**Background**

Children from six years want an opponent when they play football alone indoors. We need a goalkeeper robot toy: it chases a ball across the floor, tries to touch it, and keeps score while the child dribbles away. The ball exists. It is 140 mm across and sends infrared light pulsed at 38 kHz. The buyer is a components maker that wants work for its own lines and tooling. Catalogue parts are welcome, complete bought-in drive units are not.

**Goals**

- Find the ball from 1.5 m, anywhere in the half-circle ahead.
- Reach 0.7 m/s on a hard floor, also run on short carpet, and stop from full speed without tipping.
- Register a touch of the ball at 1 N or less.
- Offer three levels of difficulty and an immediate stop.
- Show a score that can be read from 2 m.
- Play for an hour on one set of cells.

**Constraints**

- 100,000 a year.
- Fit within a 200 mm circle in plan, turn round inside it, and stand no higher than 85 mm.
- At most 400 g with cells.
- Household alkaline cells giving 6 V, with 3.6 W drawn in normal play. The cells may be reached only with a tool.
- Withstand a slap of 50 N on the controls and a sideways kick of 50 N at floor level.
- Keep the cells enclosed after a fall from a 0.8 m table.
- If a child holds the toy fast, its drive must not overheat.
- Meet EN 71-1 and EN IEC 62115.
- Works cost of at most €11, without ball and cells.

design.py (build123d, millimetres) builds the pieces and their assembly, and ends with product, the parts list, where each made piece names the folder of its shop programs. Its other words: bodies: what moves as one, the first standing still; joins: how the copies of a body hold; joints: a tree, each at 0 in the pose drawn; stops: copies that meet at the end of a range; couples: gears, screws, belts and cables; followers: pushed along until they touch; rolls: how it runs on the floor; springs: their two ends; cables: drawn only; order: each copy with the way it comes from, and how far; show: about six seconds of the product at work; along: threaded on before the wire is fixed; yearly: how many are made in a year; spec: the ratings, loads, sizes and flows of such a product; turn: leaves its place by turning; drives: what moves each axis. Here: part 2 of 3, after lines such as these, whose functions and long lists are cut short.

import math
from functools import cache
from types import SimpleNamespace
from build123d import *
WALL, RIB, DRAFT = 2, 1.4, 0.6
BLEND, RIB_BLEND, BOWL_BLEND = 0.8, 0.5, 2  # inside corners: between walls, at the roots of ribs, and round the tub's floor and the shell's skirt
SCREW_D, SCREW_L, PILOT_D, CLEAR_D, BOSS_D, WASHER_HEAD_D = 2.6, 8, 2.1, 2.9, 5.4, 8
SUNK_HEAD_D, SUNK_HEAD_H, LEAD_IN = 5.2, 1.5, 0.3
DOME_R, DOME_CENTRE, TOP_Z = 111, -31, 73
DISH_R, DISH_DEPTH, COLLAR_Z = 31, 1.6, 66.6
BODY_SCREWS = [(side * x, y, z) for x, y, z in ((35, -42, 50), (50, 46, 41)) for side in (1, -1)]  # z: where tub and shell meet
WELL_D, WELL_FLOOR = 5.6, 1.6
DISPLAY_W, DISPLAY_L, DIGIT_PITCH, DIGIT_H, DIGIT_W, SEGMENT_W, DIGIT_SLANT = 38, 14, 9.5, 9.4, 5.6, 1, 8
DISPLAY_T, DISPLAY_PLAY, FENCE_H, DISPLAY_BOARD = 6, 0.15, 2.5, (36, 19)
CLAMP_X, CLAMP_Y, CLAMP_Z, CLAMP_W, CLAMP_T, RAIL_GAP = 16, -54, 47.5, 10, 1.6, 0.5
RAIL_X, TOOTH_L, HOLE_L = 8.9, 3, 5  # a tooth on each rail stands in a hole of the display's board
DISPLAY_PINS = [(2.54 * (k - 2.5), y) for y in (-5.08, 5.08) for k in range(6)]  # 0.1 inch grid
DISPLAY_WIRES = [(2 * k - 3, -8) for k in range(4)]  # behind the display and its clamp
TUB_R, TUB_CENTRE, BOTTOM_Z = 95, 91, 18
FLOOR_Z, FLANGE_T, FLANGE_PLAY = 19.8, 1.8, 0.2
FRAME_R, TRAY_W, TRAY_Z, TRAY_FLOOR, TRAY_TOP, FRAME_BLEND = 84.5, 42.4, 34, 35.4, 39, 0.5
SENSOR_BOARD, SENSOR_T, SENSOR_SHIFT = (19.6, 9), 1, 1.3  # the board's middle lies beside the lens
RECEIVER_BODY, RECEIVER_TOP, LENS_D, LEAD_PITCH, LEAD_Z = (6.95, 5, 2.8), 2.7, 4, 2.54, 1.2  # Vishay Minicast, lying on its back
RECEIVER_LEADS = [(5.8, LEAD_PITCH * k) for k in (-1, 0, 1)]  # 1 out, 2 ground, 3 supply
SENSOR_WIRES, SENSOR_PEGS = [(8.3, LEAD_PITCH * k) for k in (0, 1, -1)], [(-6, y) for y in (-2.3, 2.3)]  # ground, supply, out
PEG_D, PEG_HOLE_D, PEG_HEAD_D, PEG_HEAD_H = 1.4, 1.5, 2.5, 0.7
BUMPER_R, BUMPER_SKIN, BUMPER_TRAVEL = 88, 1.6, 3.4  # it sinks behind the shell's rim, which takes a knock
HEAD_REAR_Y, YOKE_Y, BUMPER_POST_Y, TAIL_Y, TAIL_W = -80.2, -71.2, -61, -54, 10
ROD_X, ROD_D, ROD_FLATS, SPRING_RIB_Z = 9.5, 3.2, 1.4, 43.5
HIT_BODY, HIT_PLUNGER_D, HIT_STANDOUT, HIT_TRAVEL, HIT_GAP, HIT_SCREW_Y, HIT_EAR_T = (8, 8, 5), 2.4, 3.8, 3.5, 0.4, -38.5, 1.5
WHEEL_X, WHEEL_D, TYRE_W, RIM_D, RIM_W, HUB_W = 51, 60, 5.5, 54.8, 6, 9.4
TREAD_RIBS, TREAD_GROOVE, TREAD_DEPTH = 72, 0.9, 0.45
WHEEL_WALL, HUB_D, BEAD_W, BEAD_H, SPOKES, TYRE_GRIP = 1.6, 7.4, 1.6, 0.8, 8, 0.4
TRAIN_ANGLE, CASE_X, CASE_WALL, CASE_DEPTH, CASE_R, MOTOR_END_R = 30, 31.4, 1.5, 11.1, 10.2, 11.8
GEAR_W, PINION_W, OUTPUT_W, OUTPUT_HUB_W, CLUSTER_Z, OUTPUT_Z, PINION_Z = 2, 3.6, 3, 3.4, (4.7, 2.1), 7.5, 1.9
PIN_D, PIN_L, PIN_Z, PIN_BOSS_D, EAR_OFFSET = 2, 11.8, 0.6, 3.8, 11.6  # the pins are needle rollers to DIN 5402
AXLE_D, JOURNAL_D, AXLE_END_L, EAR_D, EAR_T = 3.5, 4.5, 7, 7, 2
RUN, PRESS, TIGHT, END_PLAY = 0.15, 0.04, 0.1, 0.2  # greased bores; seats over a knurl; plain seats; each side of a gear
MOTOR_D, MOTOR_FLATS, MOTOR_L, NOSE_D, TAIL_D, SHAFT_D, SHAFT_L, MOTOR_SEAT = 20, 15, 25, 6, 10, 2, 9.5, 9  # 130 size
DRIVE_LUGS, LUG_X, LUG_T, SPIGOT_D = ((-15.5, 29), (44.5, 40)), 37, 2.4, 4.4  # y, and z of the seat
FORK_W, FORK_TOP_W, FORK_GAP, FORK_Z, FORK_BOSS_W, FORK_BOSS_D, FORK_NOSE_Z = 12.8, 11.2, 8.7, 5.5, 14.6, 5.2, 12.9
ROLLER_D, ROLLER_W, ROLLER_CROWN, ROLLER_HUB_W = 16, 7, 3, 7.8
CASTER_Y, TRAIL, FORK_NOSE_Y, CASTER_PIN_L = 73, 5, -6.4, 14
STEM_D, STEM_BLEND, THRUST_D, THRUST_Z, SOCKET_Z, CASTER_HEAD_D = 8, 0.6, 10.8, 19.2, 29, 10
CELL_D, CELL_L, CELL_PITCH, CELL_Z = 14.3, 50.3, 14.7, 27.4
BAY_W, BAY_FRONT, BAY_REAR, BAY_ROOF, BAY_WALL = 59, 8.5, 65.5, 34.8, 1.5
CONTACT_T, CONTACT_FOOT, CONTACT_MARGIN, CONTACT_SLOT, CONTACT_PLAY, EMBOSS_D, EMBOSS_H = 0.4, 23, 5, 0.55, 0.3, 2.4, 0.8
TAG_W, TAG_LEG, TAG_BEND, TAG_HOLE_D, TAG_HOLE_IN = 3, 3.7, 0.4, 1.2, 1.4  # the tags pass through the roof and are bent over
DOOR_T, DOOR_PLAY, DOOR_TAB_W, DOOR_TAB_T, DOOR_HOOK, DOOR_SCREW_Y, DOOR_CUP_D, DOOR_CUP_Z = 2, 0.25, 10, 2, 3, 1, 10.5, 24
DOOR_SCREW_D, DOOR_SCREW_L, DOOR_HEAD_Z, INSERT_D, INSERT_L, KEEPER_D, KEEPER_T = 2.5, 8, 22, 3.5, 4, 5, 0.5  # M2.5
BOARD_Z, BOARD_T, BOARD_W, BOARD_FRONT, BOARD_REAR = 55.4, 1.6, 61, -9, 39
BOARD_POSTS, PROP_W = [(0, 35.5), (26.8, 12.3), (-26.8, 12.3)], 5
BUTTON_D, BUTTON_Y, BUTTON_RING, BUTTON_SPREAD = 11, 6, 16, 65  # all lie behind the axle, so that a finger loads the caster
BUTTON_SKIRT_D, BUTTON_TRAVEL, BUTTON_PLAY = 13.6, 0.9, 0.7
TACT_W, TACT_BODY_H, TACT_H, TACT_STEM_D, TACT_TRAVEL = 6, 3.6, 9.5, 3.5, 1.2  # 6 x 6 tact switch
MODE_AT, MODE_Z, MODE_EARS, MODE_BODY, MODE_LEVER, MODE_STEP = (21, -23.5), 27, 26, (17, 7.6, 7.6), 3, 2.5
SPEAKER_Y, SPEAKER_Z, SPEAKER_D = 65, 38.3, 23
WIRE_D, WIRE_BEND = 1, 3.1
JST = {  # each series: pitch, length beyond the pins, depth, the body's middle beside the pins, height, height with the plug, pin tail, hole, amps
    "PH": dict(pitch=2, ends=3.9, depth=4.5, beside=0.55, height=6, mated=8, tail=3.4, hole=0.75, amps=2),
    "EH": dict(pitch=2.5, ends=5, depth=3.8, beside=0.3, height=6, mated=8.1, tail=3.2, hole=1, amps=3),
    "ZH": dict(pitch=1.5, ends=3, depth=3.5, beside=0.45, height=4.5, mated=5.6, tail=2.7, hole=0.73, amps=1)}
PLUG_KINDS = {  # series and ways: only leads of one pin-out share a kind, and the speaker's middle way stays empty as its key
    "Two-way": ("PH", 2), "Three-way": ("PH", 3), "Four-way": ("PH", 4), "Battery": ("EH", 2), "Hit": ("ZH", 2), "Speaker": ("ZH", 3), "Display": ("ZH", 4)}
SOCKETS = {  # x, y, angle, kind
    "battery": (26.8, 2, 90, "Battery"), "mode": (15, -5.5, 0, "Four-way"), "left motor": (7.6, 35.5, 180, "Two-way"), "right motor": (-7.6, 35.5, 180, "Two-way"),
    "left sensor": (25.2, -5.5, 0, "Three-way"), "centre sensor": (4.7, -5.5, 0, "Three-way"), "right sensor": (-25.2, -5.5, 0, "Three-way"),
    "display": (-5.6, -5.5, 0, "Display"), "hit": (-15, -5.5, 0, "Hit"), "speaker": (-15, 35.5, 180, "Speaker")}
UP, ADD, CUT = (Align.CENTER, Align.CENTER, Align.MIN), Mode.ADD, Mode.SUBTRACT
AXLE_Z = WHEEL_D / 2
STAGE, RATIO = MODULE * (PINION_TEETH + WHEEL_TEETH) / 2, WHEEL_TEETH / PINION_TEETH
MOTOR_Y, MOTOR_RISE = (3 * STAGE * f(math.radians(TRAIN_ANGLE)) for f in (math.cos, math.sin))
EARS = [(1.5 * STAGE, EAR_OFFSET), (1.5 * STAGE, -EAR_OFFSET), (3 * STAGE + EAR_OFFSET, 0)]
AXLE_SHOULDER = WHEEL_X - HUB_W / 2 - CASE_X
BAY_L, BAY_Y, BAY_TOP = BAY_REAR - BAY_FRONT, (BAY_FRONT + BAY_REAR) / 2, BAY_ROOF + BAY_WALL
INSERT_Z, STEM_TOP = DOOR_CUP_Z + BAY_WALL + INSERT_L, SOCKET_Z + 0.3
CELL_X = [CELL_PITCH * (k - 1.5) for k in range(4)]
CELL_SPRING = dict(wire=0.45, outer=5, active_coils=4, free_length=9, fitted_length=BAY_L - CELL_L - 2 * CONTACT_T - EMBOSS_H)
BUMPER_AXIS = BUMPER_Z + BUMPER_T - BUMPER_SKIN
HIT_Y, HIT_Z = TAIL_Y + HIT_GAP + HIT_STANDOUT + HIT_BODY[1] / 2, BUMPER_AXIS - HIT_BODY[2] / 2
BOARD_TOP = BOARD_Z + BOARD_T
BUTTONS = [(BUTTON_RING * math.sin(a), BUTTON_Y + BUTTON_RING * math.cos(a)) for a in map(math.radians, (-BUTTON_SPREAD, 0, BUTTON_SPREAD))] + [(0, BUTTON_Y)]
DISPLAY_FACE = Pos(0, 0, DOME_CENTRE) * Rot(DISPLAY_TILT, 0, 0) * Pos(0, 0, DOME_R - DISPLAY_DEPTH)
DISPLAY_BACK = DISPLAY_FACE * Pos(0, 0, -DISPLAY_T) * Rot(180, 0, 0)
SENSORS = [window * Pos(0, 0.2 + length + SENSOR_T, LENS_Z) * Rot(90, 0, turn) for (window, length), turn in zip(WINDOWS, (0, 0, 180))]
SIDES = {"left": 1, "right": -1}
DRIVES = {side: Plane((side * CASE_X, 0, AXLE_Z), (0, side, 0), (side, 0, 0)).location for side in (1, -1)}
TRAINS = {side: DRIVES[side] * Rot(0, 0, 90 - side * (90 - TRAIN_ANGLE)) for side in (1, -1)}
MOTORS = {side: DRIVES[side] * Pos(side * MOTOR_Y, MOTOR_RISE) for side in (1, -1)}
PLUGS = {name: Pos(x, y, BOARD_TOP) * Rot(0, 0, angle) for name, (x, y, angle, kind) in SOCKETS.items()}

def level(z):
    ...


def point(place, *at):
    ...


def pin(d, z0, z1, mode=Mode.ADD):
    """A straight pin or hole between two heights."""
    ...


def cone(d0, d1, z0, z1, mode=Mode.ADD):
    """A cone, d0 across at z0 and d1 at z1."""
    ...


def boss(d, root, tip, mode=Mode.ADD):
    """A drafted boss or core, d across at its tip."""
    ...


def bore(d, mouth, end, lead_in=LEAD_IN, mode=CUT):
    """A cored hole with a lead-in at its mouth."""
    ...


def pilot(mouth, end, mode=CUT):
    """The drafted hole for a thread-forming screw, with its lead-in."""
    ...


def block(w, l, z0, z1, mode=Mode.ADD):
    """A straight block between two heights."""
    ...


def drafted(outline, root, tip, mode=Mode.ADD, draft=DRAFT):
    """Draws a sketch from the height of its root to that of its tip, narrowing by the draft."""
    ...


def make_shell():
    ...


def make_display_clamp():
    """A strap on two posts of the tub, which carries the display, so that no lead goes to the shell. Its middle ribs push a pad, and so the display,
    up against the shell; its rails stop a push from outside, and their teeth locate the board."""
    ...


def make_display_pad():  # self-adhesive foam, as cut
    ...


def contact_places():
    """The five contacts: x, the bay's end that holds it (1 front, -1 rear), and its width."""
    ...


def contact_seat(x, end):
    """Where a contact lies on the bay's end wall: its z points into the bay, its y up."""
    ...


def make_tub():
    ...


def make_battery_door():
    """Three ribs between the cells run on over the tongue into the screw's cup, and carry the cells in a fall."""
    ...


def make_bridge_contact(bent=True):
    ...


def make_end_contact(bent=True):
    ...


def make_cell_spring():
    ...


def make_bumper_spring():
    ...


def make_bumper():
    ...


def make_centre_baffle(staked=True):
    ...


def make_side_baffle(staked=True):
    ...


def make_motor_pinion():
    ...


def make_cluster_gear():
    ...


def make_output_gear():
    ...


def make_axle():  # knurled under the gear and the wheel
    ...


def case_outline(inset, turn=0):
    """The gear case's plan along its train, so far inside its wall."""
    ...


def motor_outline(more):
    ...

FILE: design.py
def lug_hole(side, y, z):
    """The seat of a mounting lug in a gear case's own axes, with z along its screw."""
    return Pos(side * y, z - AXLE_Z, LUG_X - CASE_X) * Rot(-90, 0, 0)


@cache
def make_left_gear_case():
    train = Rot(0, 0, TRAIN_ANGLE)
    with BuildPart() as case:
        with BuildSketch(mode=Mode.PRIVATE) as outside:
            add(case_outline(0, TRAIN_ANGLE).sketch)
            for y, z in DRIVE_LUGS:
                with Locations((y - math.copysign(2.5, y), z - AXLE_Z + LUG_T / 2)):
                    Rectangle(14, LUG_T + 0.1)
        drafted(outside, CASE_DEPTH, 0)
        drafted(case_outline(1.35, TRAIN_ANGLE), CASE_DEPTH, CASE_WALL, CUT)
        with Locations((MOTOR_Y, MOTOR_RISE)):  # the socket for the motor's can
            drafted(motor_outline(1.6), 0, -MOTOR_SEAT)
            drafted(motor_outline(0.25), -MOTOR_SEAT, 0, CUT)
            bore(NOSE_D - TIGHT, 0, CASE_WALL)
        boss(AXLE_D + 3, CASE_WALL, CASE_WALL + 2.6)
        bore(AXLE_D + RUN, CASE_WALL + 2.6, 0)
        for k, z in enumerate(CLUSTER_Z, 1):
            with Locations(train * Pos(k * STAGE, 0)):
                boss(PIN_BOSS_D, CASE_WALL, z - END_PLAY)
                bore(PIN_D + 0.02, z - END_PLAY, PIN_Z, 0.2)
        with Locations(train), Locations(*EARS):
            pilot(CASE_DEPTH, CASE_WALL)
        with Locations(*[lug_hole(1, y, z) for y, z in DRIVE_LUGS]):
            pin(SPIGOT_D + 0.2, -0.5, LUG_T + 0.5, CUT)
    return case.part


def make_right_gear_case():
    with BuildPart() as case:
        add(mirror(make_left_gear_case(), Plane.YZ, mode=Mode.PRIVATE))
    return case.part


def make_gear_cover():  # the same on both sides
    hub = AXLE_SHOULDER - CASE_DEPTH - 0.3
    with BuildPart() as cover:
        extrude(case_outline(0).sketch, CASE_WALL, dir=(0, 0, 1))
        with BuildSketch():  # a lip that enters the case round the motor's end
            with Locations((3 * STAGE, 0)):
                Circle(MOTOR_END_R - 1.45)
                Circle(MOTOR_END_R - 2.55, mode=CUT)
                with Locations((1, 0)):
                    Rectangle(9, 3 * MOTOR_END_R, mode=Mode.INTERSECT)
        extrude(amount=-1.2)
        boss(JOURNAL_D + 3, CASE_WALL, hub)
        bore(JOURNAL_D + RUN, 0, hub)
        for k, z in enumerate(CLUSTER_Z, 1):
            tip = z + GEAR_W + PINION_W + END_PLAY - CASE_DEPTH
            with Locations((k * STAGE, 0)):
                boss(PIN_BOSS_D, 0, tip)
                boss(PIN_BOSS_D, CASE_WALL, PIN_Z + PIN_L + 1 - CASE_DEPTH)
                bore(PIN_D + 0.02, tip, PIN_Z + PIN_L + END_PLAY - CASE_DEPTH, 0.2)
        with Locations(*EARS):  # the screws' heads are sunk, to keep clear of the spokes
            pin(EAR_D, 0, EAR_T)
            pin(CLEAR_D, 0, EAR_T, CUT)
            cone(SCREW_D, SCREW_D + 2 * SUNK_HEAD_H, EAR_T - SUNK_HEAD_H, EAR_T, CUT)
    return cover.part


def make_wheel():
    """Lens-shaped about z = 0: a smooth dish outside, spokes inside."""
    rim, hub, half = RIM_D / 2, HUB_W / 2, RIM_W / 2
    with BuildPart() as wheel:
        with BuildSketch(Plane.XZ):
            with BuildLine():
                Polyline((rim, half), (rim, BEAD_W / 2), (rim + BEAD_H, BEAD_W / 2 - 0.2), (rim + BEAD_H, 0.2 - BEAD_W / 2), (rim, -BEAD_W / 2), (rim, -half))
                TangentArc((0, hub), (rim, half), tangent=(1, 0))
                TangentArc((HUB_D / 2 - 0.3, -hub), (rim, -half), tangent=(1, 0.02))
                Polyline((0, hub), (0, -hub), (HUB_D / 2 - 0.3, -hub))
            make_face()
        revolve(axis=Axis.Z)
        with BuildPart(mode=CUT) as hollow:  # pockets between the spokes
            with BuildSketch(mode=Mode.PRIVATE) as pockets:
                Circle(rim - WHEEL_WALL)
                Circle(HUB_D / 2, mode=CUT)
                with PolarLocations(0, SPOKES):
                    Rectangle(rim, 1.1, align=(Align.MIN, Align.CENTER), mode=CUT)
            drafted(pockets, -hub - 0.2, hub, draft=1.2)
            with BuildSketch(Plane.XZ):
                with BuildLine():
                    TangentArc((0, hub - WHEEL_WALL), (rim, half - WHEEL_WALL), tangent=(1, 0))
                    Polyline((rim, half - WHEEL_WALL), (rim, hub + 1), (0, hub + 1), (0, hub - WHEEL_WALL))
                make_face()
            revolve(axis=Axis.Z, mode=CUT)
            fillet(hollow.edges().filter_by(lambda edge: edge.center().Z > -hub), BLEND)
        bore(AXLE_D - PRESS, -hub, AXLE_END_L - hub - LEAD_IN, 0.25)
        boss(AXLE_D - 0.1, AXLE_END_L - hub - LEAD_IN, hub - WHEEL_WALL, CUT)
    return wheel.part


def make_tyre():
    """Its bore is smaller than the rim, on which it is stretched."""
    with BuildPart() as tyre:
        with BuildSketch(Plane.XZ) as section:
            with Locations((RIM_D / 2 - TYRE_GRIP, 0)):
                Rectangle((WHEEL_D - RIM_D) / 2 + TYRE_GRIP, TYRE_W, align=(Align.MIN, Align.CENTER))
                fillet(section.vertices().group_by(Axis.X)[-1], 0.7)
                Polygon((0, -BEAD_W / 2), (BEAD_H, 0.2 - BEAD_W / 2), (BEAD_H, BEAD_W / 2 - 0.2), (0, BEAD_W / 2), align=None, mode=CUT)
        revolve(axis=Axis.Z)
        with PolarLocations(WHEEL_D / 2, TREAD_RIBS, 180 / TREAD_RIBS):
            Box(2 * TREAD_DEPTH, TREAD_GROOVE, TYRE_W, mode=CUT)
    return tyre.part


def fork_underside():
    """The fork's lower edge from the side, as (y, z): slanted at the nose, then level."""
    return [(FORK_NOSE_Y - 1, FORK_NOSE_Z + 1.4), (FORK_NOSE_Y + (FORK_NOSE_Z - FORK_Z) / 1.4, FORK_Z), (TRAIL + 6, FORK_Z)]


@cache
def fork_hood():
    """The fork's outside above its lower edge: round in front, narrowing to the top, open to the rear."""
    top, nose = BOTTOM_Z - 0.4, FORK_NOSE_Y + FORK_W / 2
    with BuildSketch() as half:
        with BuildLine():
            Polyline((FORK_TOP_W / 2, top), (0, top), (0, FORK_Z), (FORK_W / 2 + 0.1, FORK_Z), (FORK_W / 2, FORK_NOSE_Z))
            TangentArc((FORK_W / 2, FORK_NOSE_Z), (FORK_TOP_W / 2, top), tangent=(-0.1, FORK_NOSE_Z - FORK_Z))
        make_face()
    with BuildPart() as hood:
        profile = Plane.XZ.offset(-nose) * half.sketch
        revolve(profile, Axis((0, nose, 0), (0, 0, -1)), 180)
        extrude([profile.face(), profile.mirror(Plane.YZ).face()], TRAIL + 5, dir=(0, 1, 0))
        with BuildSketch(Plane.YZ):
            Polygon(*fork_underside()[:2], (TRAIL + 4, FORK_Z), (TRAIL + 3.8, ROLLER_D / 2 + 1.5), (TRAIL + 1.5, top - 2), (TRAIL + 1.4, top + 1), (FORK_NOSE_Y - 1, top + 1), align=None)
        extrude(amount=FORK_W, both=True, mode=Mode.INTERSECT)
    return hood.part


def make_caster_fork():
    """About the swivel axis, with the floor at z = 0."""
    with BuildPart() as fork:
        add(fork_hood())
        with BuildSketch(Plane.YZ):  # bosses for the roller's pin
            with Locations((TRAIL, ROLLER_D / 2)):
                Circle(FORK_BOSS_D / 2)
                Rectangle(FORK_BOSS_D, ROLLER_D / 2 - FORK_Z, align=(Align.CENTER, Align.MAX))
            with Locations((TRAIL, FORK_Z)):
                Rectangle(2 * FORK_BOSS_D, 1, align=(Align.CENTER, Align.MAX), mode=CUT)
        extrude(amount=FORK_BOSS_W / 2, both=True)
        with BuildSketch(mode=Mode.PRIVATE) as pocket:
            with Locations((0, FORK_NOSE_Y + 2.4 + 12)):
                SlotOverall(24, FORK_GAP, rotation=90)
        drafted(pocket, FORK_Z - 1, ROLLER_D + 0.45, CUT, 0.8)
        with BuildPart():  # thrust collar, which thickens the roof, and stem, both greased
            boss(THRUST_D, BOTTOM_Z - 0.4, THRUST_Z)
            boss(STEM_D, THRUST_Z, STEM_TOP - 0.4)
            fillet(edges().filter_by(GeomType.CIRCLE).filter_by_position(Axis.Z, THRUST_Z - 0.1, THRUST_Z + 0.1).sort_by(SortBy.RADIUS)[0], STEM_BLEND)
            cone(STEM_D, STEM_D - 0.8, STEM_TOP - 0.4, STEM_TOP)
        pilot(STEM_TOP, THRUST_Z)
        with Locations(Pos(0, TRAIL, ROLLER_D / 2) * Rot(0, 90, 0)):
            bore(PIN_D - PRESS, FORK_BOSS_W / 2, 0, 0.2)
            bore(PIN_D - PRESS, -FORK_BOSS_W / 2, 0, 0.2)
    return fork.part


def caster_pin_profile():
    """Radius and height along the pin, from its knurled end."""
    r = PIN_D / 2
    return [(0, 0), (r - 0.2, 0), (r, 0.2), (r, CASTER_PIN_L - 0.2), (r - 0.2, CASTER_PIN_L), (0, CASTER_PIN_L)]


def make_caster_pin():
    with BuildPart() as part:
        with BuildSketch(Plane.XZ):
            Polygon(*caster_pin_profile(), align=None)
        revolve(axis=Axis.Z)
    return part.part


def make_caster_roller():
    with BuildPart() as roller:
        Cylinder(ROLLER_D / 2, ROLLER_W)
        fillet(roller.edges().filter_by(GeomType.CIRCLE), ROLLER_CROWN)
        for side in (1, -1):  # cored to a web
            cone(ROLLER_D - 5.4, ROLLER_D - 6, side * ROLLER_W / 2, side * 0.9, CUT)
            boss(4.6, 0, side * ROLLER_HUB_W / 2)
        bore(PIN_D + 1.5 * RUN, ROLLER_HUB_W / 2, -ROLLER_HUB_W / 2, 0.2)
    return roller.part


def make_button():
    """It stands on its tact switch, with the board's top at z = 0. Its skirt lands on the board before the switch is at its end."""
    top, flange, seat = TOP_Z - 0.2 - BOARD_TOP, COLLAR_Z - BUTTON_PLAY - BOARD_TOP, TACT_H - 4
    with BuildPart() as button:
        boss(BUTTON_D - 0.1, flange, top)
        fillet(button.edges().sort_by(Axis.Z)[-1], 1)
        boss(BUTTON_SKIRT_D, BUTTON_TRAVEL, flange)
        boss(BUTTON_SKIRT_D - 2.2, BUTTON_TRAVEL, flange - RIB, CUT)
        boss(BUTTON_D - 2.5, flange - RIB, top - RIB, CUT)
        boss(TACT_STEM_D + 2.2, top - RIB, seat)
        with BuildSketch(level(seat)):  # six flats grip the round stem and yield to it
            RegularPolygon((TACT_STEM_D - TIGHT) / 2, 6, major_radius=False)
        extrude(amount=TACT_H - seat, mode=CUT)
        cone(TACT_STEM_D + 0.7, TACT_STEM_D - 0.3, seat, seat + 0.5, CUT)
        boss(TACT_STEM_D - 0.9, TACT_H, top - RIB, CUT)
    return button.part


def make_switch_cap():  # slides on the tub's floor, keyed to the switch's lever
    flange = FLOOR_Z
    with BuildPart() as cap:
        with BuildSketch(level(flange)):
            RectangleRounded(15, 9, 1)
        extrude(amount=RIB)
        with BuildSketch(level(flange)):  # the ridge for a fingertip
            RectangleRounded(2.2, 6, 0.8)
        extrude(amount=BOTTOM_Z + 0.2 - flange)
        with BuildSketch(mode=Mode.PRIVATE) as socket:
            RectangleRounded(MODE_LEVER + 2.5, MODE_LEVER + 2.5, 1)
        drafted(socket, flange + RIB, MODE_Z - 2.5)
        block(MODE_LEVER + 0.2, MODE_LEVER + 0.2, flange + RIB, MODE_Z, CUT)
    return cap.part


def plug_sizes(kind):
    series, ways = PLUG_KINDS[kind]
    return SimpleNamespace(**JST[series], ways=ways, width=JST[series]["pitch"] * (ways - 1) + JST[series]["ends"])


def plug_pins(kind):
    size = plug_sizes(kind)
    return [(size.pitch * (k - (size.ways - 1) / 2), 0) for k in range(size.ways)]


def make_main_board():
    with BuildPart() as board:
        with BuildSketch():
            with Locations((0, (BOARD_FRONT + BOARD_REAR) / 2)):
                RectangleRounded(BOARD_W, BOARD_REAR - BOARD_FRONT, 1.5)
            with Locations(*BOARD_POSTS):
                Circle(CLEAR_D / 2, mode=CUT)
            for x, y, angle, kind in SOCKETS.values():
                with Locations(Pos(x, y) * Rot(0, 0, angle)), Locations(*plug_pins(kind)):
                    Circle(plug_sizes(kind).hole / 2, mode=CUT)
        extrude(amount=BOARD_T)
    return board.part


def make_display_board():  # the display lies under z = 0
    with BuildPart() as board:
        with BuildSketch():
            RectangleRounded(*DISPLAY_BOARD, 1)
            with GridLocations(2 * RAIL_X, 0, 2, 1):
                RectangleRounded(RIB + 0.8, HOLE_L, 0.5, mode=CUT)
            with Locations(*DISPLAY_PINS, *DISPLAY_WIRES):
                Circle(0.4, mode=CUT)
        extrude(amount=BOARD_T)
    return board.part


def make_sensor_board():
    with BuildPart() as board:
        with BuildSketch():
            with Locations((SENSOR_SHIFT, 0)):
                Rectangle(*SENSOR_BOARD)
            with Locations(*RECEIVER_LEADS):
                Circle(0.45, mode=CUT)
            with Locations(*SENSOR_PEGS):
                Circle(PEG_HOLE_D / 2, mode=CUT)
            with Locations(*SENSOR_WIRES):
                Circle(0.4, mode=CUT)
        extrude(amount=SENSOR_T)
    return board.part


# Bought parts
def segments():
    """Seven bars and a point for each digit, drawn along +y and then turned: the digits read along +x, their tops toward +y."""
    across, half = (DIGIT_W - SEGMENT_W) / 2, (DIGIT_H - SEGMENT_W) / 2
    bars = [((x, -across), (x, across)) for x in (-half, 0, half)] + [((0, y), (x, y)) for x in (-half, half) for y in (-across, across)]
    lean = math.tan(math.radians(DIGIT_SLANT))
    with BuildSketch() as sketch:
        with GridLocations(0, DIGIT_PITCH, 1, 4):
            for ends in bars:
                a, b = (Vector(x, y - x * lean - 0.6) for x, y in ends)
                with Locations((a + b) / 2):
                    SlotOverall((b - a).length - 0.7, SEGMENT_W, rotation=math.degrees(math.atan2(b.Y - a.Y, b.X - a.X)))
            with Locations((half, across + 0.6)):
                Circle(SEGMENT_W / 2)
    return Rot(0, 0, -90) * sketch.sketch


@cache
def make_display_light_guide():
    """The resin that fills the bought display's segments and carries their light; the face is at z = 0."""
    with BuildPart() as resin:
        block(DISPLAY_W - 1, DISPLAY_L - 2, -3, -1)
        extrude(segments(), 1, dir=(0, 0, -1))
    return resin.part


def make_display():
    with BuildPart() as display:
        block(DISPLAY_W, DISPLAY_L, -DISPLAY_T, 0)
        add(make_display_light_guide(), mode=CUT)
        block(DISPLAY_W - 1.4, DISPLAY_L - 1.4, -DISPLAY_T, 1.4 - DISPLAY_T, CUT)  # it stands on its rim
        with Locations(*DISPLAY_PINS):
            pin(0.5, 1.4 - DISPLAY_T, -DISPLAY_T - BOARD_T - 1)
    return display.part


def make_receiver():
    """It lies on its back with the lens on the axis; its three leads are bent down through the board and clipped."""
    length, width, thickness = RECEIVER_BODY
    with BuildPart() as receiver:
        with Locations((length / 2 - RECEIVER_TOP, 0)):
            block(length, width, 0, thickness)
        with Locations((0, 0, thickness)):
            Sphere(LENS_D / 2)
        with Locations(*RECEIVER_LEADS):
            block(0.4, 0.5, -SENSOR_T - 1, LEAD_Z + 0.2)
            with Locations((0, 0, LEAD_Z)):
                Box(2, 0.5, 0.4, align=(Align.MAX, Align.CENTER, Align.CENTER))
    return receiver.part


def motor_terminals():
    """The tips of the two tags on the end cap."""
    return [(x, TAIL_D / 2 + 0.8, -MOTOR_L - 2) for x in (-4.5, 4.5)]


def make_motor():
    """The can of a 130-size motor, its front face at z = 0."""
    with BuildPart() as can:
        extrude(motor_outline(0).sketch, MOTOR_L, dir=(0, 0, -1))
        pin(NOSE_D, 0, 1.6)
        pin(TAIL_D, -MOTOR_L, -MOTOR_L - 2)
        with Locations(*motor_terminals()):
            Box(1.6, 0.4, 2, align=UP)
        pin(SHAFT_D + 0.05, -MOTOR_L - 2, 1.6, CUT)
        pin(13.4, -MOTOR_L + 6, -4, CUT)
    return can.part


def make_motor_rotor():
    with BuildPart() as rotor:
        pin(SHAFT_D, -MOTOR_L - 2.5, SHAFT_L - 0.2)
        cone(SHAFT_D, SHAFT_D - 0.4, SHAFT_L - 0.2, SHAFT_L)
        pin(12.8, -MOTOR_L + 6.1, -4.1)
    return rotor.part


def make_cell():  # IEC LR6
    with BuildPart() as cell:
        pin(CELL_D, 0, CELL_L - 1.2)
        chamfer(cell.edges().filter_by(GeomType.CIRCLE), 0.4)
        pin(5.1, CELL_L - 1.2, CELL_L)
    return cell.part


def make_speaker():
    with BuildPart() as speaker:
        pin(SPEAKER_D, 0, 2.5)
        pin(SPEAKER_D - 3, 0, 0.8, CUT)
        pin(12, 2.5, 5)
    return speaker.part


def make_tact_switch():
    with BuildPart() as body:
        block(TACT_W, TACT_W, 0, TACT_BODY_H)
        pin(TACT_STEM_D + 0.1, 2, TACT_BODY_H, CUT)
        pin(TACT_STEM_D + 1.1, 2 - TACT_TRAVEL, 3, CUT)
    return body.part


def make_tact_stem():
    with BuildPart() as stem:
        pin(TACT_STEM_D + 1, 2, 3)
        pin(TACT_STEM_D, 3, TACT_H)
    return stem.part


def hit_terminals():
    return [(x, 1, HIT_BODY[2] + 2) for x in (-2.5, 2.5)]


def make_hit_switch():
    """A plunger switch that stands on z = 0 and looks along -y, with an ear behind."""
    w, l, h = HIT_BODY
    with BuildPart() as body:
        block(w, l, 0, h)
        with BuildSketch():
            with Locations((0, HIT_SCREW_Y - HIT_Y - 2)):
                SlotCenterToCenter(4, 6, rotation=90)
            with Locations((0, HIT_SCREW_Y - HIT_Y)):
                Circle(CLEAR_D / 2, mode=CUT)
        extrude(amount=HIT_EAR_T)
        with Locations(*hit_terminals()):
            Box(1.2, 0.4, 2, align=(Align.CENTER, Align.CENTER, Align.MAX))
        with Locations(Pos(0, -l / 2, h / 2) * Rot(-90, 0, 0)):
            pin(HIT_PLUNGER_D + 0.1, 0, 2, CUT)
            pin(HIT_PLUNGER_D + 1.1, 1.5, 2.5 + HIT_TRAVEL, CUT)
    return body.part


def make_hit_plunger():  # its tip at z = 0
    with BuildPart() as plunger:
        pin(HIT_PLUNGER_D, 0, HIT_STANDOUT + 1.5)
        pin(HIT_PLUNGER_D + 1, HIT_STANDOUT + 1.5, HIT_STANDOUT + 2.5)
    return plunger.part


def mode_terminals():
    """The four of its eight tags that the lead ends on: an outer and the common tag of each pole."""
    return [(x, y, MODE_BODY[2] + 2.5) for x, y in ((4.5, -2), (1.5, -2), (1.5, 2), (-4.5, 2))]


def make_mode_switch():
    """A two-pole slide switch of three places, its plate on z = 0."""
    with BuildPart() as body:
        with BuildSketch():
            SlotCenterToCenter(MODE_EARS, 5.2)
            with GridLocations(MODE_EARS, 0, 2, 1):
                Circle(CLEAR_D / 2, mode=CUT)
        extrude(amount=0.8)
        block(*MODE_BODY[:2], 0, MODE_BODY[2])
        with GridLocations(3, 4, 4, 2):
            block(0.5, 1.2, MODE_BODY[2], MODE_BODY[2] + 2.5)
        block(9 + 2 * MODE_STEP, 5.1, 0.8, 3.9, CUT)
        block(MODE_LEVER + 2 * MODE_STEP + 0.2, MODE_LEVER + 0.1, 0, 0.8, CUT)
    return body.part


def make_mode_slider():
    with BuildPart() as slider:
        block(9, 5, 0.85, 3.85)
        block(MODE_LEVER, MODE_LEVER, FLOOR_Z + 0.4 + RIB - MODE_Z, 0.85)
    return slider.part


def make_socket(kind):  # JST header, with a key slot
    size = plug_sizes(kind)
    with BuildPart() as socket:
        with Locations((0, -size.beside)):
            block(size.width, size.depth, 0, size.height)
            block(size.width - 1, size.depth - 1, 1.5, size.height, CUT)
            with Locations((0, size.depth / 2 - 0.2)):
                block(1.6, 1, 1.5, size.height, CUT)
        with Locations(*plug_pins(kind)):
            pin(0.5, -size.tail, size.height - 0.5)
    return socket.part


def make_plug(kind):  # JST housing, with its key
    size = plug_sizes(kind)
    with BuildPart() as plug:
        with Locations((0, -size.beside)):
            block(size.width - 1, size.depth - 1, 1.5, size.mated)
            block(size.width, size.depth, size.mated - 1, size.mated)
            with Locations((0, size.depth / 2 - 0.3)):
                block(1.4, 0.6, 2, size.mated - 1)
        with Locations(*plug_pins(kind)):
            pin(0.5, 1.5, size.height - 0.4, CUT)
    return plug.part


def screw(d, length, head_d, head_h, tip, washer_d=0):
    """A pan-head screw with a cross recess; its head bears on z = 0."""
    with BuildPart() as part:
        pin(d, 0, tip - length)
        cone(d, max(d - 2 * tip, 0.5), tip - length, -length)
        pin(head_d, 0, head_h)
        fillet(part.edges().sort_by(Axis.Z)[-1], 0.9)
        if washer_d:
            pin(washer_d, 0, 0.7)
        with PolarLocations(0, 2, 0, 180):
            block(2.4, 0.6, head_h - 1.1, head_h, CUT)
    return part.part


def make_screw():
    return screw(SCREW_D, SCREW_L, 4.9, 2.16, 2.08)


def make_washer_screw():
    return screw(SCREW_D, SCREW_L, 4.9, 2.4, 1, WASHER_HEAD_D)


def make_caster_screw():
    return screw(SCREW_D, SCREW_L, 4.9, 2.4, 1, CASTER_HEAD_D)


def make_cover_screw():
    """Countersunk, with the top of its head at z = 0."""
    rim = SUNK_HEAD_H - (SUNK_HEAD_D - SCREW_D) / 2
    with BuildPart() as part:
        pin(SUNK_HEAD_D, 0, -rim)
        cone(SUNK_HEAD_D, SCREW_D, -rim, -SUNK_HEAD_H)
        pin(SCREW_D, -SUNK_HEAD_H, 1 - SCREW_L)
        cone(SCREW_D, SCREW_D - 2, 1 - SCREW_L, -SCREW_L)
        with PolarLocations(0, 2, 0, 180):
            block(2.4, 0.6, -1.1, 0, CUT)
    return part.part


def make_door_screw():  # ISO 7045
    return screw(DOOR_SCREW_D, DOOR_SCREW_L, 5, 2.1, 0.3)


def make_door_insert():  # knurled brass, M2.5
    with BuildPart() as insert:
        pin(INSERT_D, 0, -INSERT_L)
        pin(DOOR_SCREW_D, 0, -INSERT_L, CUT)
    return insert.part


def make_door_screw_keeper():  # grips the thread, so that the screw stays in the open door
    with BuildPart() as keeper:
        pin(KEEPER_D, 0, KEEPER_T)
        pin(DOOR_SCREW_D, 0, KEEPER_T, CUT)
    return keeper.part


def make_gear_pin():  # DIN 5402
    with BuildPart() as dowel:
        pin(PIN_D, 0, PIN_L)
        chamfer(dowel.edges().filter_by(GeomType.CIRCLE), 0.2)
    return dowel.part


def cell_end(k):
    """The minus end of a cell's row, on its contact: the cells lie head to tail."""
    return contact_seat(CELL_X[k], 1 - 2 * (k % 2)) * Pos(0, 0, CONTACT_T)


def sockets_of(kind):
    return [name for name, socket in SOCKETS.items() if socket[3] == kind]


def wire(colour, *corners):
    """One core of the harness through its corners, each bent to the same radius."""
    corners = [Vector(c) for c in corners]
    ways = [(b - a).normalized() for a, b in zip(corners, corners[1:])]
    through = [(corners[0], ways[0])]
    for corner, before, after in zip(corners[1:], ways, ways[1:]):
        reach = WIRE_BEND * math.tan(math.radians(before.get_angle(after)) / 2)
        through += [(corner - before * reach, before), (corner + after * reach, after)]
    through.append((corners[-1], ways[-1]))
    through[1:-1] = [stop for stop, following in zip(through[1:], through[2:]) if (following[0] - stop[0]).length > 0.5]
    return {"d": WIRE_D, "finish": f"{colour} plastic", "through": [["frame", list(at), list(way)] for at, way in through]}


def into_plug(name, core, outward, z):
    """The last corners of a core: up beside the board from height z, over its edge and down into the plug."""
    kind = SOCKETS[name][3]
    top = point(PLUGS[name], *plug_pins(kind)[core], plug_sizes(kind).mated)
    over, beside = top + Vector(0, 0, WIRE_BEND + 0.1), top + Vector(outward) * (2 * WIRE_BEND + 0.2)
    return [(beside.X, beside.Y, z), (beside.X, beside.Y, over.Z), over, top]

def harness():
    front, rear, left, wires = (0, -1), (0, 1), (1, 0), []
    y = BAY_FRONT + CONTACT_T + TAG_BEND + TAG_LEG - TAG_HOLE_IN
    for k, (x, colour) in enumerate(((CELL_X[3], "red"), (CELL_X[0], "black"))):
        z = 49 - 2 * k
        past_props = [(x, BUTTON_Y - PROP_W, z)] * k
        wires.append(wire(colour, (x, y, BAY_TOP + CONTACT_T), (x, y, z), *past_props, *into_plug("battery", k, left, z)))
    for k, (tag, colour) in enumerate(zip(mode_terminals(), ("red", "orange", "yellow", "black"))):
        at = point(Pos(*MODE_AT, MODE_Z), *tag)
        wires.append(wire(colour, at, (at.X, at.Y, 48 - 2.5 * k), *into_plug("mode", k, front, 58 - 2.5 * k)))
    x, y, z = mode_terminals()[0]  # a link between the first pole's outer tags: both ends are on, the middle is off
    wires.append(wire("red", *[point(Pos(*MODE_AT, MODE_Z), side * x, y - out, z - 1) for side, out in ((1, 0.6), (1, 5), (-1, 5), (-1, 0.6))]))
    for name, side in SIDES.items():
        for k, colour in enumerate(("red", "black")):
            at = point(MOTORS[side], *motor_terminals()[k])
            wires.append(wire(colour, at, *into_plug(f"{name} motor", 1 - k, rear, BOARD_Z - 1.4 if at.Y < MOTOR_Y else at.Z)))
    for name, place in zip(("left", "centre", "right"), SENSORS):
        for k, colour in enumerate(("black", "red", "white")):
            at = point(place, *SENSOR_WIRES[k])
            past = {"left": [(MODE_AT[0] + 8, MODE_AT[1] - 2, at.Z + 11)], "right": [],
                    "centre": [(16.5, -65.5, at.Z), (CLAMP_X + 5, CLAMP_Y - 2, at.Z), (CLAMP_X + 3.5, CLAMP_Y + 6, at.Z)]}
            wires.append(wire(colour, at, point(place, *SENSOR_WIRES[k], -5), *past[name], *into_plug(f"{name} sensor", k, front, at.Z + 16)))
    for k, colour in enumerate(("black", "red", "green", "blue")):
        at, knee = (point(DISPLAY_BACK, *DISPLAY_WIRES[k], BOARD_T + out) for out in (0, 8))
        wires.append(wire(colour, at, knee, *into_plug("display", k, front, knee.Z - 2)))
    for k, colour in enumerate(("white", "black")):
        at = point(Pos(0, HIT_Y, HIT_Z), *hit_terminals()[k])
        wires.append(wire(colour, at, (at.X, at.Y, 46), *into_plug("hit", k, front, 46)))
    for k, colour in enumerate(("yellow", "black")):
        x, y, z = 1.5 - 3 * k, SPEAKER_Y - 8.5, 46 + 2 * k
        wires.append(wire(colour, (x, y, SPEAKER_Z + 2.5), (x, y, z), *into_plug("speaker", 2 * k, rear, z)))
    return wires


def copies(name, *numbers):
    return [f"{name}-{n}" for n in numbers]


def put(names, way=(0, 0, 1), travel=30):
    return {"put": [names] if isinstance(names, str) else names, "from": list(way), "travel": travel}


def group(name, first, *steps):
    return {"group": name, "steps": [{"put": [first] if isinstance(first, str) else first}, *steps]}


def drive_steps(name, n):
    out, back = (SIDES[name], 0, 0), (-SIDES[name], 0, 0)
    return group(
        f"{name} drive", f"{name.capitalize()} gear case-1",
        put([f"Motor-{n}", f"Motor rotor-{n}"], back), put(f"Motor pinion-{n}", out), put(copies("Gear pin", 2 * n - 1, 2 * n), out),
        put(f"Cluster gear-{2 * n}", out), put(f"Cluster gear-{2 * n - 1}", out),
        group(f"{name} axle", f"Axle-{n}", put(f"Output gear-{n}", back)), put(f"@{name} axle", out),
        put(f"Gear cover-{n}", out), put(copies("Cover screw", 3 * n - 2, 3 * n - 1, 3 * n), out),
        group(f"{name} wheel", f"Wheel-{n}", put(f"Tyre-{n}", out)), put(f"@{name} wheel", out))


def hinge(name, at, axis=(1, 0, 0), on="frame"):
    return {"name": name, "type": "hinge", "on": on, "moves": name, "at": list(at), "axis": list(axis)}


def slide(name, at, axis, span, **more):
    return {"name": name, "type": "slide", "on": "frame", "moves": name, "at": list(at), "axis": list(axis), "range": list(span), **more}


def made(name, material, finish, **more):
    return {name: {"folder": name.lower().replace(" ", "_"), "material": material, "finish": finish, **more}}


def bought(name, unit, finish, material, grams, **more):
    return {name: {"bought": unit, "finish": finish, "material": material, "grams": grams, **more}}


if __name__ == "__main__":
    screw_, washer_screw, button, tact_stem = make_screw(), make_washer_screw(), make_button(), make_tact_stem()
    cover_screw = make_cover_screw()
    cover, cluster, output, pinion, axle, wheel, tyre = make_gear_cover(), make_cluster_gear(), make_output_gear(), make_motor_pinion(), make_axle(), make_wheel(), make_tyre()
    motor, rotor, gear_pin, cell, cell_spring, bumper_spring = make_motor(), make_motor_rotor(), make_gear_pin(), make_cell(), make_cell_spring(), make_bumper_spring()
    bridge, end_contact, sensor_board, receiver, side_baffle, tact = make_bridge_contact(), make_end_contact(), make_sensor_board(), make_receiver(), make_side_baffle(), make_tact_switch()
    socket, plug = ({kind: make(kind) for kind in PLUG_KINDS} for make in (make_socket, make_plug))
    roller_axis = Pos(0, CASTER_Y + TRAIL, ROLLER_D / 2) * Rot(0, 90, 0)
    assembly = Compound(children=[
        Location() * make_tub(),  # Tub-1
        Location() * make_shell(),  # Shell-1
        *[Pos(x, y, z - WELL_FLOOR) * Rot(180, 0, 0) * screw_ for x, y, z in BODY_SCREWS],  # Body screw
        DRIVES[1] * make_left_gear_case(),  # Left gear case-1
        DRIVES[-1] * make_right_gear_case(),  # Right gear case-1
        *[train * Pos(0, 0, CASE_DEPTH) * cover for train in TRAINS.values()],  # Gear cover
        *[train * Pos(*ear, CASE_DEPTH + EAR_T) * cover_screw for train in TRAINS.values() for ear in EARS],  # Cover screw
        *[Pos(side * LUG_X, y, z + LUG_T) * washer_screw for side in (1, -1) for y, z in DRIVE_LUGS],  # Drive screw
        *[place * motor for place in MOTORS.values()],  # Motor
        *[place * rotor for place in MOTORS.values()],  # Motor rotor
        *[train * Pos(3 * STAGE, 0, PINION_Z) * pinion for train in TRAINS.values()],  # Motor pinion
        *[train * Pos(k * STAGE, 0, PIN_Z) * gear_pin for train in TRAINS.values() for k in (1, 2)],  # Gear pin
        *[train * Pos(k * STAGE, 0, z) * cluster for train in TRAINS.values() for k, z in enumerate(CLUSTER_Z, 1)],  # Cluster gear
        *[train * Pos(0, 0, OUTPUT_Z) * output for train in TRAINS.values()],  # Output gear
        *[train * axle for train in TRAINS.values()],  # Axle
        *[drive * Pos(0, 0, WHEEL_X - CASE_X) * wheel for drive in DRIVES.values()],  # Wheel
        *[drive * Pos(0, 0, WHEEL_X - CASE_X) * tyre for drive in DRIVES.values()],  # Tyre
        Pos(0, CASTER_Y) * make_caster_fork(),  # Caster fork-1
        roller_axis * make_caster_roller(),  # Caster roller-1
        roller_axis * Pos(0, 0, -CASTER_PIN_L / 2) * make_caster_pin(),  # Caster pin-1
        Pos(0, CASTER_Y, STEM_TOP) * make_caster_screw(),  # Caster screw-1
        Location() * make_bumper(),  # Bumper-1
        *[Pos(x, YOKE_Y, BUMPER_AXIS) * Rot(-90, 0, 0) * bumper_spring for x in (ROD_X, -ROD_X)],  # Bumper spring
        Pos(0, BUMPER_POST_Y, TRAY_TOP) * washer_screw,  # Bumper screw-1
        Pos(0, HIT_Y, HIT_Z) * make_hit_switch(),  # Hit switch-1
        Pos(0, TAIL_Y + HIT_GAP, BUMPER_AXIS) * Rot(-90, 0, 0) * make_hit_plunger(),  # Hit plunger-1
        Pos(0, HIT_SCREW_Y, HIT_Z + HIT_EAR_T) * screw_,  # Hit switch screw-1
        *[place * sensor_board for place in SENSORS],  # Sensor board
        *[place * Pos(0, 0, SENSOR_T) * receiver for place in SENSORS],  # Receiver
        *[place * Pos(0, 0, SENSOR_T) * side_baffle for place in SENSORS[::2]],  # Side baffle
        SENSORS[1] * Pos(0, 0, SENSOR_T) * make_centre_baffle(),  # Centre baffle-1
        DISPLAY_FACE * make_display(),  # Display-1
        DISPLAY_FACE * make_display_light_guide(),  # Display light guide-1
        DISPLAY_BACK * make_display_board(),  # Display board-1
        DISPLAY_BACK * Pos(0, 0, BOARD_T) * make_display_pad(),  # Display pad-1
        Location() * make_display_clamp(),  # Display clamp-1
        *[Pos(x, CLAMP_Y, CLAMP_Z) * screw_ for x in (CLAMP_X, -CLAMP_X)],  # Display screw
        Pos(0, 0, BOARD_Z) * make_main_board(),  # Main board-1
        *[Pos(*at, BOARD_TOP) * screw_ for at in BOARD_POSTS],  # Board screw
        *[Pos(*at, BOARD_TOP) * tact for at in BUTTONS],  # Tact switch
        *[Pos(*at, BOARD_TOP) * tact_stem for at in BUTTONS],  # Tact stem
        *[Pos(*at, BOARD_TOP) * button for at in BUTTONS[:3]],  # Speed button
        Pos(*BUTTONS[3], BOARD_TOP) * button,  # Stop button-1
        *[PLUGS[name] * socket["Two-way"] for name in sockets_of("Two-way")],  # Two-way socket
        *[PLUGS[name] * socket["Three-way"] for name in sockets_of("Three-way")],  # Three-way socket
        PLUGS["mode"] * socket["Four-way"],  # Four-way socket-1
        PLUGS["battery"] * socket["Battery"],  # Battery socket-1
        PLUGS["hit"] * socket["Hit"],  # Hit socket-1
        PLUGS["speaker"] * socket["Speaker"],  # Speaker socket-1
        PLUGS["display"] * socket["Display"],  # Display socket-1
        *[PLUGS[name] * plug["Two-way"] for name in sockets_of("Two-way")],  # Two-way plug
        *[PLUGS[name] * plug["Three-way"] for name in sockets_of("Three-way")],  # Three-way plug
        PLUGS["mode"] * plug["Four-way"],  # Four-way plug-1
        PLUGS["battery"] * plug["Battery"],  # Battery plug-1
        PLUGS["hit"] * plug["Hit"],  # Hit plug-1
        PLUGS["speaker"] * plug["Speaker"],  # Speaker plug-1
        PLUGS["display"] * plug["Display"],  # Display plug-1
        Pos(*MODE_AT, MODE_Z) * make_mode_switch(),  # Mode switch-1
        Pos(*MODE_AT, MODE_Z) * make_mode_slider(),  # Mode slider-1
        Pos(*MODE_AT) * make_switch_cap(),  # Switch cap-1
        *[Pos(*MODE_AT, MODE_Z + 0.8) * Pos(x, 0) * screw_ for x in (MODE_EARS / 2, -MODE_EARS / 2)],  # Mode switch screw
        Pos(0, SPEAKER_Y, SPEAKER_Z) * make_speaker(),  # Speaker-1
        *[contact_seat(x, end) * bridge for x, end, width in contact_places()[:3]],  # Bridge contact
        *[contact_seat(x, end) * end_contact for x, end, width in contact_places()[3:]],  # End contact
        *[cell_end(k) * cell_spring for k in range(4)],  # Cell spring
        *[cell_end(k) * Pos(0, 0, CELL_SPRING["fitted_length"]) * cell for k in range(4)],  # Cell
        Location() * make_battery_door(),  # Battery door-1
        Pos(0, DOOR_SCREW_Y, DOOR_HEAD_Z) * Rot(180, 0, 0) * make_door_screw(),  # Door screw-1
        Pos(0, DOOR_SCREW_Y, DOOR_CUP_Z - KEEPER_T) * make_door_screw_keeper(),  # Door screw keeper-1
        Pos(0, DOOR_SCREW_Y, INSERT_Z) * make_door_insert(),  # Door insert-1
    ])

BLACK, GREEN, WHITE, POM, DOWN = "#18181a plastic", "#4fa31c plastic", "#f0eee6 plastic", "acetal (POM)", (0, 0, -1)
MOTOR, TACT = "130-size brushed DC motor 6 V 9000 rpm 1 W, knurled shaft", f"tact switch 6 x 6 x 9.5 with a silicone dome, 1.6 N, closes at 0.6 mm, {TACT_TRAVEL} mm travel, 12 V 50 mA"
HIT, MODE, LED = "plunger detector switch, 1 mm to operate, 3.5 mm travel, 0.2 N, 12 V 0.1 A", "slide switch 2 poles 3 places with detents, 12 V 2 A", "4-digit 7-segment LED display, red, common cathode, 2 V 10 mA"
TAPPING, WASHER_HEAD = f"TAPPING {SCREW_D}x{SCREW_L}", f"washer-head thread-forming screw {SCREW_D} x {SCREW_L}"
WASHER_THREAD = [{"male": True, "d": SCREW_D, "pitch": -1.17, "from": [0, 0, 0], "to": [0, 0, -SCREW_L]}]
SUNK_THREAD = [{**WASHER_THREAD[0], "from": [0, 0, -SUNK_HEAD_H]}]
DRIVE_NUMBERS = {"left": 1, "right": 2}
SOCKET_COPIES = [f"{kind} socket-{k + 1}" for kind in PLUG_KINDS for k in range(len(sockets_of(kind)))]
PLUG_COPIES = [name.replace("socket", "plug") for name in SOCKET_COPIES]
KEYS = dict(zip(("slow button", "medium button", "fast button", "stop button"), copies("Speed button", 1, 2, 3) + ["Stop button-1"]))
BAFFLES = ["Side baffle-1", "Centre baffle-1", "Side baffle-2"]
SPRUNG_CONTACTS = ["End contact-1", "Bridge contact-1", "Bridge contact-2", "Bridge contact-3"]
INWARD = point(DISPLAY_BACK, 0, 0, 1) - DISPLAY_BACK.position

product = {
    "name": "Ball-chasing robot toy",
    "yearly": 100000,
    "pieces": {
        **made("Tub", "ABS", GREEN), **made("Shell", "ABS", "#18181a gloss plastic"), **made("Battery door", "ABS", GREEN), **made("Bumper", "ABS", BLACK),
        **made("Left gear case", "PA6", WHITE), **made("Right gear case", "PA6", WHITE), **made("Gear cover", "PA6", WHITE),
        **made("Motor pinion", POM, WHITE), **made("Cluster gear", POM, WHITE), **made("Output gear", POM, WHITE),
        **made("Axle", "cold-heading steel C10C", "nickel"), **made("Wheel", "ABS", BLACK), **made("Tyre", "TPE", "black rubber"),
        **made("Caster fork", "ABS", GREEN), **made("Caster roller", POM, "#25282c plastic"), **made("Caster pin", "cold-heading steel C10C", "nickel"),
        **made("Centre baffle", "ABS", BLACK, set=True), **made("Side baffle", "ABS", "#6e767e plastic", set=True), **made("Switch cap", "ABS", BLACK),
        **made("Display clamp", "ABS", BLACK), **made("Display pad", "foam", "black foam"),
        **made("Speed button", "ABS", GREEN, folder="button"), **made("Stop button", "ABS", "#c0281e plastic", folder="button"),
        **made("Bridge contact", "brass C260", "nickel", set=True), **made("End contact", "brass C260", "nickel", set=True),
        **made("Cell spring", "spring steel", "nickel"), **made("Bumper spring", "stainless steel 304", "stainless steel"),
        **made("Main board", "FR4", "green"), **made("Display board", "FR4", "green"), **made("Sensor board", "FR4", "green"),
        **bought("Motor", MOTOR, "zinc steel", "steel", 12), **bought("Motor rotor", MOTOR, "steel", "steel", 5),
        **bought("Display", LED, "#2c2c2e plastic", "plastic", 3), **bought("Display light guide", LED, "#f01010 plastic", "plastic", 1),
        **bought("Receiver", "infrared receiver module TSOP38238, 38 kHz, 3.3 V 0.5 mA", "#5a1414 plastic", "plastic", 0.2),
        **bought("Speaker", "speaker 23 mm, 16 ohm 0.5 W", "black plastic", "plastic", 3),
        **bought("Tact switch", TACT, "black plastic", "plastic", 0.25), **bought("Tact stem", TACT, "black plastic", "plastic", 0.1),
        **bought("Hit switch", HIT, "black plastic", "plastic", 0.4), **bought("Hit plunger", HIT, WHITE, "plastic", 0.05),
        **bought("Mode switch", MODE, "zinc steel", "steel", 2.2), **bought("Mode slider", MODE, "black plastic", "plastic", 0.3),
        **{f"{kind} {half}": {"bought": f"JST {series} {half}, {ways} ways, {JST[series]['amps']} A", "finish": WHITE, "material": "PA6", "grams": 0.05 * ways}
           for kind, (series, ways) in PLUG_KINDS.items() for half in ("socket", "plug")},
        **{name: {"bought": TAPPING} for name in ("Body screw", "Display screw", "Board screw", "Hit switch screw", "Mode switch screw")},
        **{name: {"bought": WASHER_HEAD, "finish": "zinc steel", "material": "steel", "grams": 0.7, "threads": WASHER_THREAD} for name in ("Drive screw", "Bumper screw")},
        **bought("Caster screw", f"{WASHER_HEAD}, head {CASTER_HEAD_D}", "zinc steel", "steel", 0.9, threads=WASHER_THREAD),
        **bought("Cover screw", f"countersunk thread-forming screw {SCREW_D} x {SCREW_L}", "zinc steel", "steel", 0.35, threads=SUNK_THREAD),
        **bought("Gear pin", f"needle roller DIN 5402 {PIN_D} x {PIN_L}, hardened and ground", "steel", "bearing steel 100Cr6", 0.29),
        "Door screw": {"bought": f"ISO7045 M{DOOR_SCREW_D}x{DOOR_SCREW_L}"}, "Door insert": {"bought": f"INSERT M{DOOR_SCREW_D}x{INSERT_L}"},
        **bought("Door screw keeper", f"nylon retaining washer for M{DOOR_SCREW_D}, {KEEPER_D} x {KEEPER_T}", WHITE, "PA6", 0.01),
        "Cell": {"bought": "CELL AA", "grams": 23},  # alkaline
    },
    "bodies": {
        "frame": ["Tub-1"],
        **{f"{name} wheel": [f"Wheel-{n}", f"Tyre-{n}", f"Axle-{n}", f"Output gear-{n}"] for name, n in DRIVE_NUMBERS.items()},
        **{f"{name} second gear": [f"Cluster gear-{2 * n - 1}"] for name, n in DRIVE_NUMBERS.items()},
        **{f"{name} first gear": [f"Cluster gear-{2 * n}"] for name, n in DRIVE_NUMBERS.items()},
        **{f"{name} rotor": [f"Motor rotor-{n}", f"Motor pinion-{n}"] for name, n in DRIVE_NUMBERS.items()},
        "caster swivel": ["Caster fork-1", "Caster pin-1", "Caster screw-1"], "caster roller": ["Caster roller-1"],
        "bumper": ["Bumper-1"], "hit plunger": ["Hit plunger-1"], "mode switch": ["Mode slider-1", "Switch cap-1"],
        **{name: [cap, f"Tact stem-{n}"] for n, (name, cap) in enumerate(KEYS.items(), 1)},
    },
    "joins": [
        *[join for name, n in DRIVE_NUMBERS.items() for join in (
            [f"Motor-{n}", f"{name.capitalize()} gear case-1", "press"], [f"Motor pinion-{n}", f"Motor rotor-{n}", "press"],
            [f"Output gear-{n}", f"Axle-{n}", "press"], [f"Wheel-{n}", f"Axle-{n}", "press"], [f"Tyre-{n}", f"Wheel-{n}", "snap"])],  # the tyre is stretched over a bead
        ["Caster pin-1", "Caster fork-1", "press"], ["Speaker-1", "Tub-1", "glue"],
        ["Door insert-1", "Tub-1", "press"],  # pressed in hot, so that the plastic flows into its knurl
        *[[name, "Tub-1", "stake"] for name in copies("Bridge contact", 1, 2, 3) + copies("End contact", 1, 2)],
        *[[f"Cell spring-{n}", name, "solder"] for n, name in enumerate(SPRUNG_CONTACTS, 1)],
        *[join for n, name in enumerate(BAFFLES, 1) for join in ([name, f"Sensor board-{n}", "stake"], [f"Receiver-{n}", f"Sensor board-{n}", "solder"])],
        ["Display-1", "Display board-1", "solder"], ["Display pad-1", "Display board-1", "glue"],
        *[[name, "Main board-1", "solder"] for name in SOCKET_COPIES + copies("Tact switch", 1, 2, 3, 4)],
        *[[plug_copy, socket_copy, "press"] for plug_copy, socket_copy in zip(PLUG_COPIES, SOCKET_COPIES)],  # a friction lock that unplugs
        *[[cap, f"Tact stem-{n}", "press"] for n, cap in enumerate(KEYS.values(), 1)],
    ],
    # The mode switch's detents and the return springs of buttons and hit plunger lie inside the bought switches
    "joints": [
        *[hinge(f"{name} {part}", point(TRAINS[side], k * STAGE, 0, CASE_DEPTH / 2))
          for name, side in SIDES.items() for k, part in enumerate(("wheel", "second gear", "first gear", "rotor"))],
        hinge("caster swivel", (0, CASTER_Y, (BOTTOM_Z + SOCKET_Z) / 2), (0, 0, 1)),
        hinge("caster roller", (0, CASTER_Y + TRAIL, ROLLER_D / 2), on="caster swivel"),
        slide("bumper", (0, BUMPER_POST_Y, BUMPER_AXIS), (0, 1, 0), (0, BUMPER_TRAVEL)),
        slide("hit plunger", (0, HIT_Y, BUMPER_AXIS), (0, 1, 0), (0, HIT_TRAVEL)),
        slide("mode switch", (*MODE_AT, MODE_Z), (1, 0, 0), (-MODE_STEP, MODE_STEP), holds_by=["Mode switch-1", "Mode slider-1"]),
        *[slide(name, (*at, BOARD_TOP + TACT_BODY_H), DOWN, (0, BUTTON_TRAVEL), holds_by=[f"Tact switch-{n}", f"Tact stem-{n}"])
          for n, (name, at) in enumerate(zip(KEYS, BUTTONS), 1)],
    ],
    "stops": [{"joint": "bumper", "at": at, "between": ["Bumper-1", "Tub-1"]} for at in (0, BUMPER_TRAVEL)]
             + [{"joint": name, "at": BUTTON_TRAVEL, "between": [cap, "Main board-1"]} for name, cap in KEYS.items()],
    "couples": [couple for name, n in DRIVE_NUMBERS.items() for couple in (
        {"follows": f"{name} second gear", "drive": f"{name} wheel", "ratio": -RATIO, "between": [f"Cluster gear-{2 * n - 1}", f"Output gear-{n}"]},
        {"follows": f"{name} first gear", "drive": f"{name} second gear", "ratio": -RATIO, "between": [f"Cluster gear-{2 * n}", f"Cluster gear-{2 * n - 1}"]},
        {"follows": f"{name} rotor", "drive": f"{name} first gear", "ratio": -RATIO, "between": [f"Motor pinion-{n}", f"Cluster gear-{2 * n}"]})],
    "followers": [{"joint": "hit plunger", "between": ["Hit plunger-1", "Bumper-1"], "toward": -1}],
    # 1.3 mN m running and 3.1 mN m stalled (behind cells and bridge) at the motor, through 32.8 to 1 at 73%; 255 rpm, 0.8 m/s, is reached on a hard floor.
    # The centre of mass lies 14.6 behind the axle and 37.5 up, so the caster stays down to 3.8 m/s2; both wheels at their rated torque
    # would brake the robot and its rotors by at least 4.7 m/s2, as gear friction helps, and tip it; so the controller runs the speed down over 0.3 s.
    # The peak is only let through for a forward start, which presses the caster down.
    "drives": [{"joint": f"{name} wheel", "by": [f"Motor-{n}", f"Motor rotor-{n}"], "rated": 0.03, "peak": 0.07, "speed": 1530} for name, n in DRIVE_NUMBERS.items()],
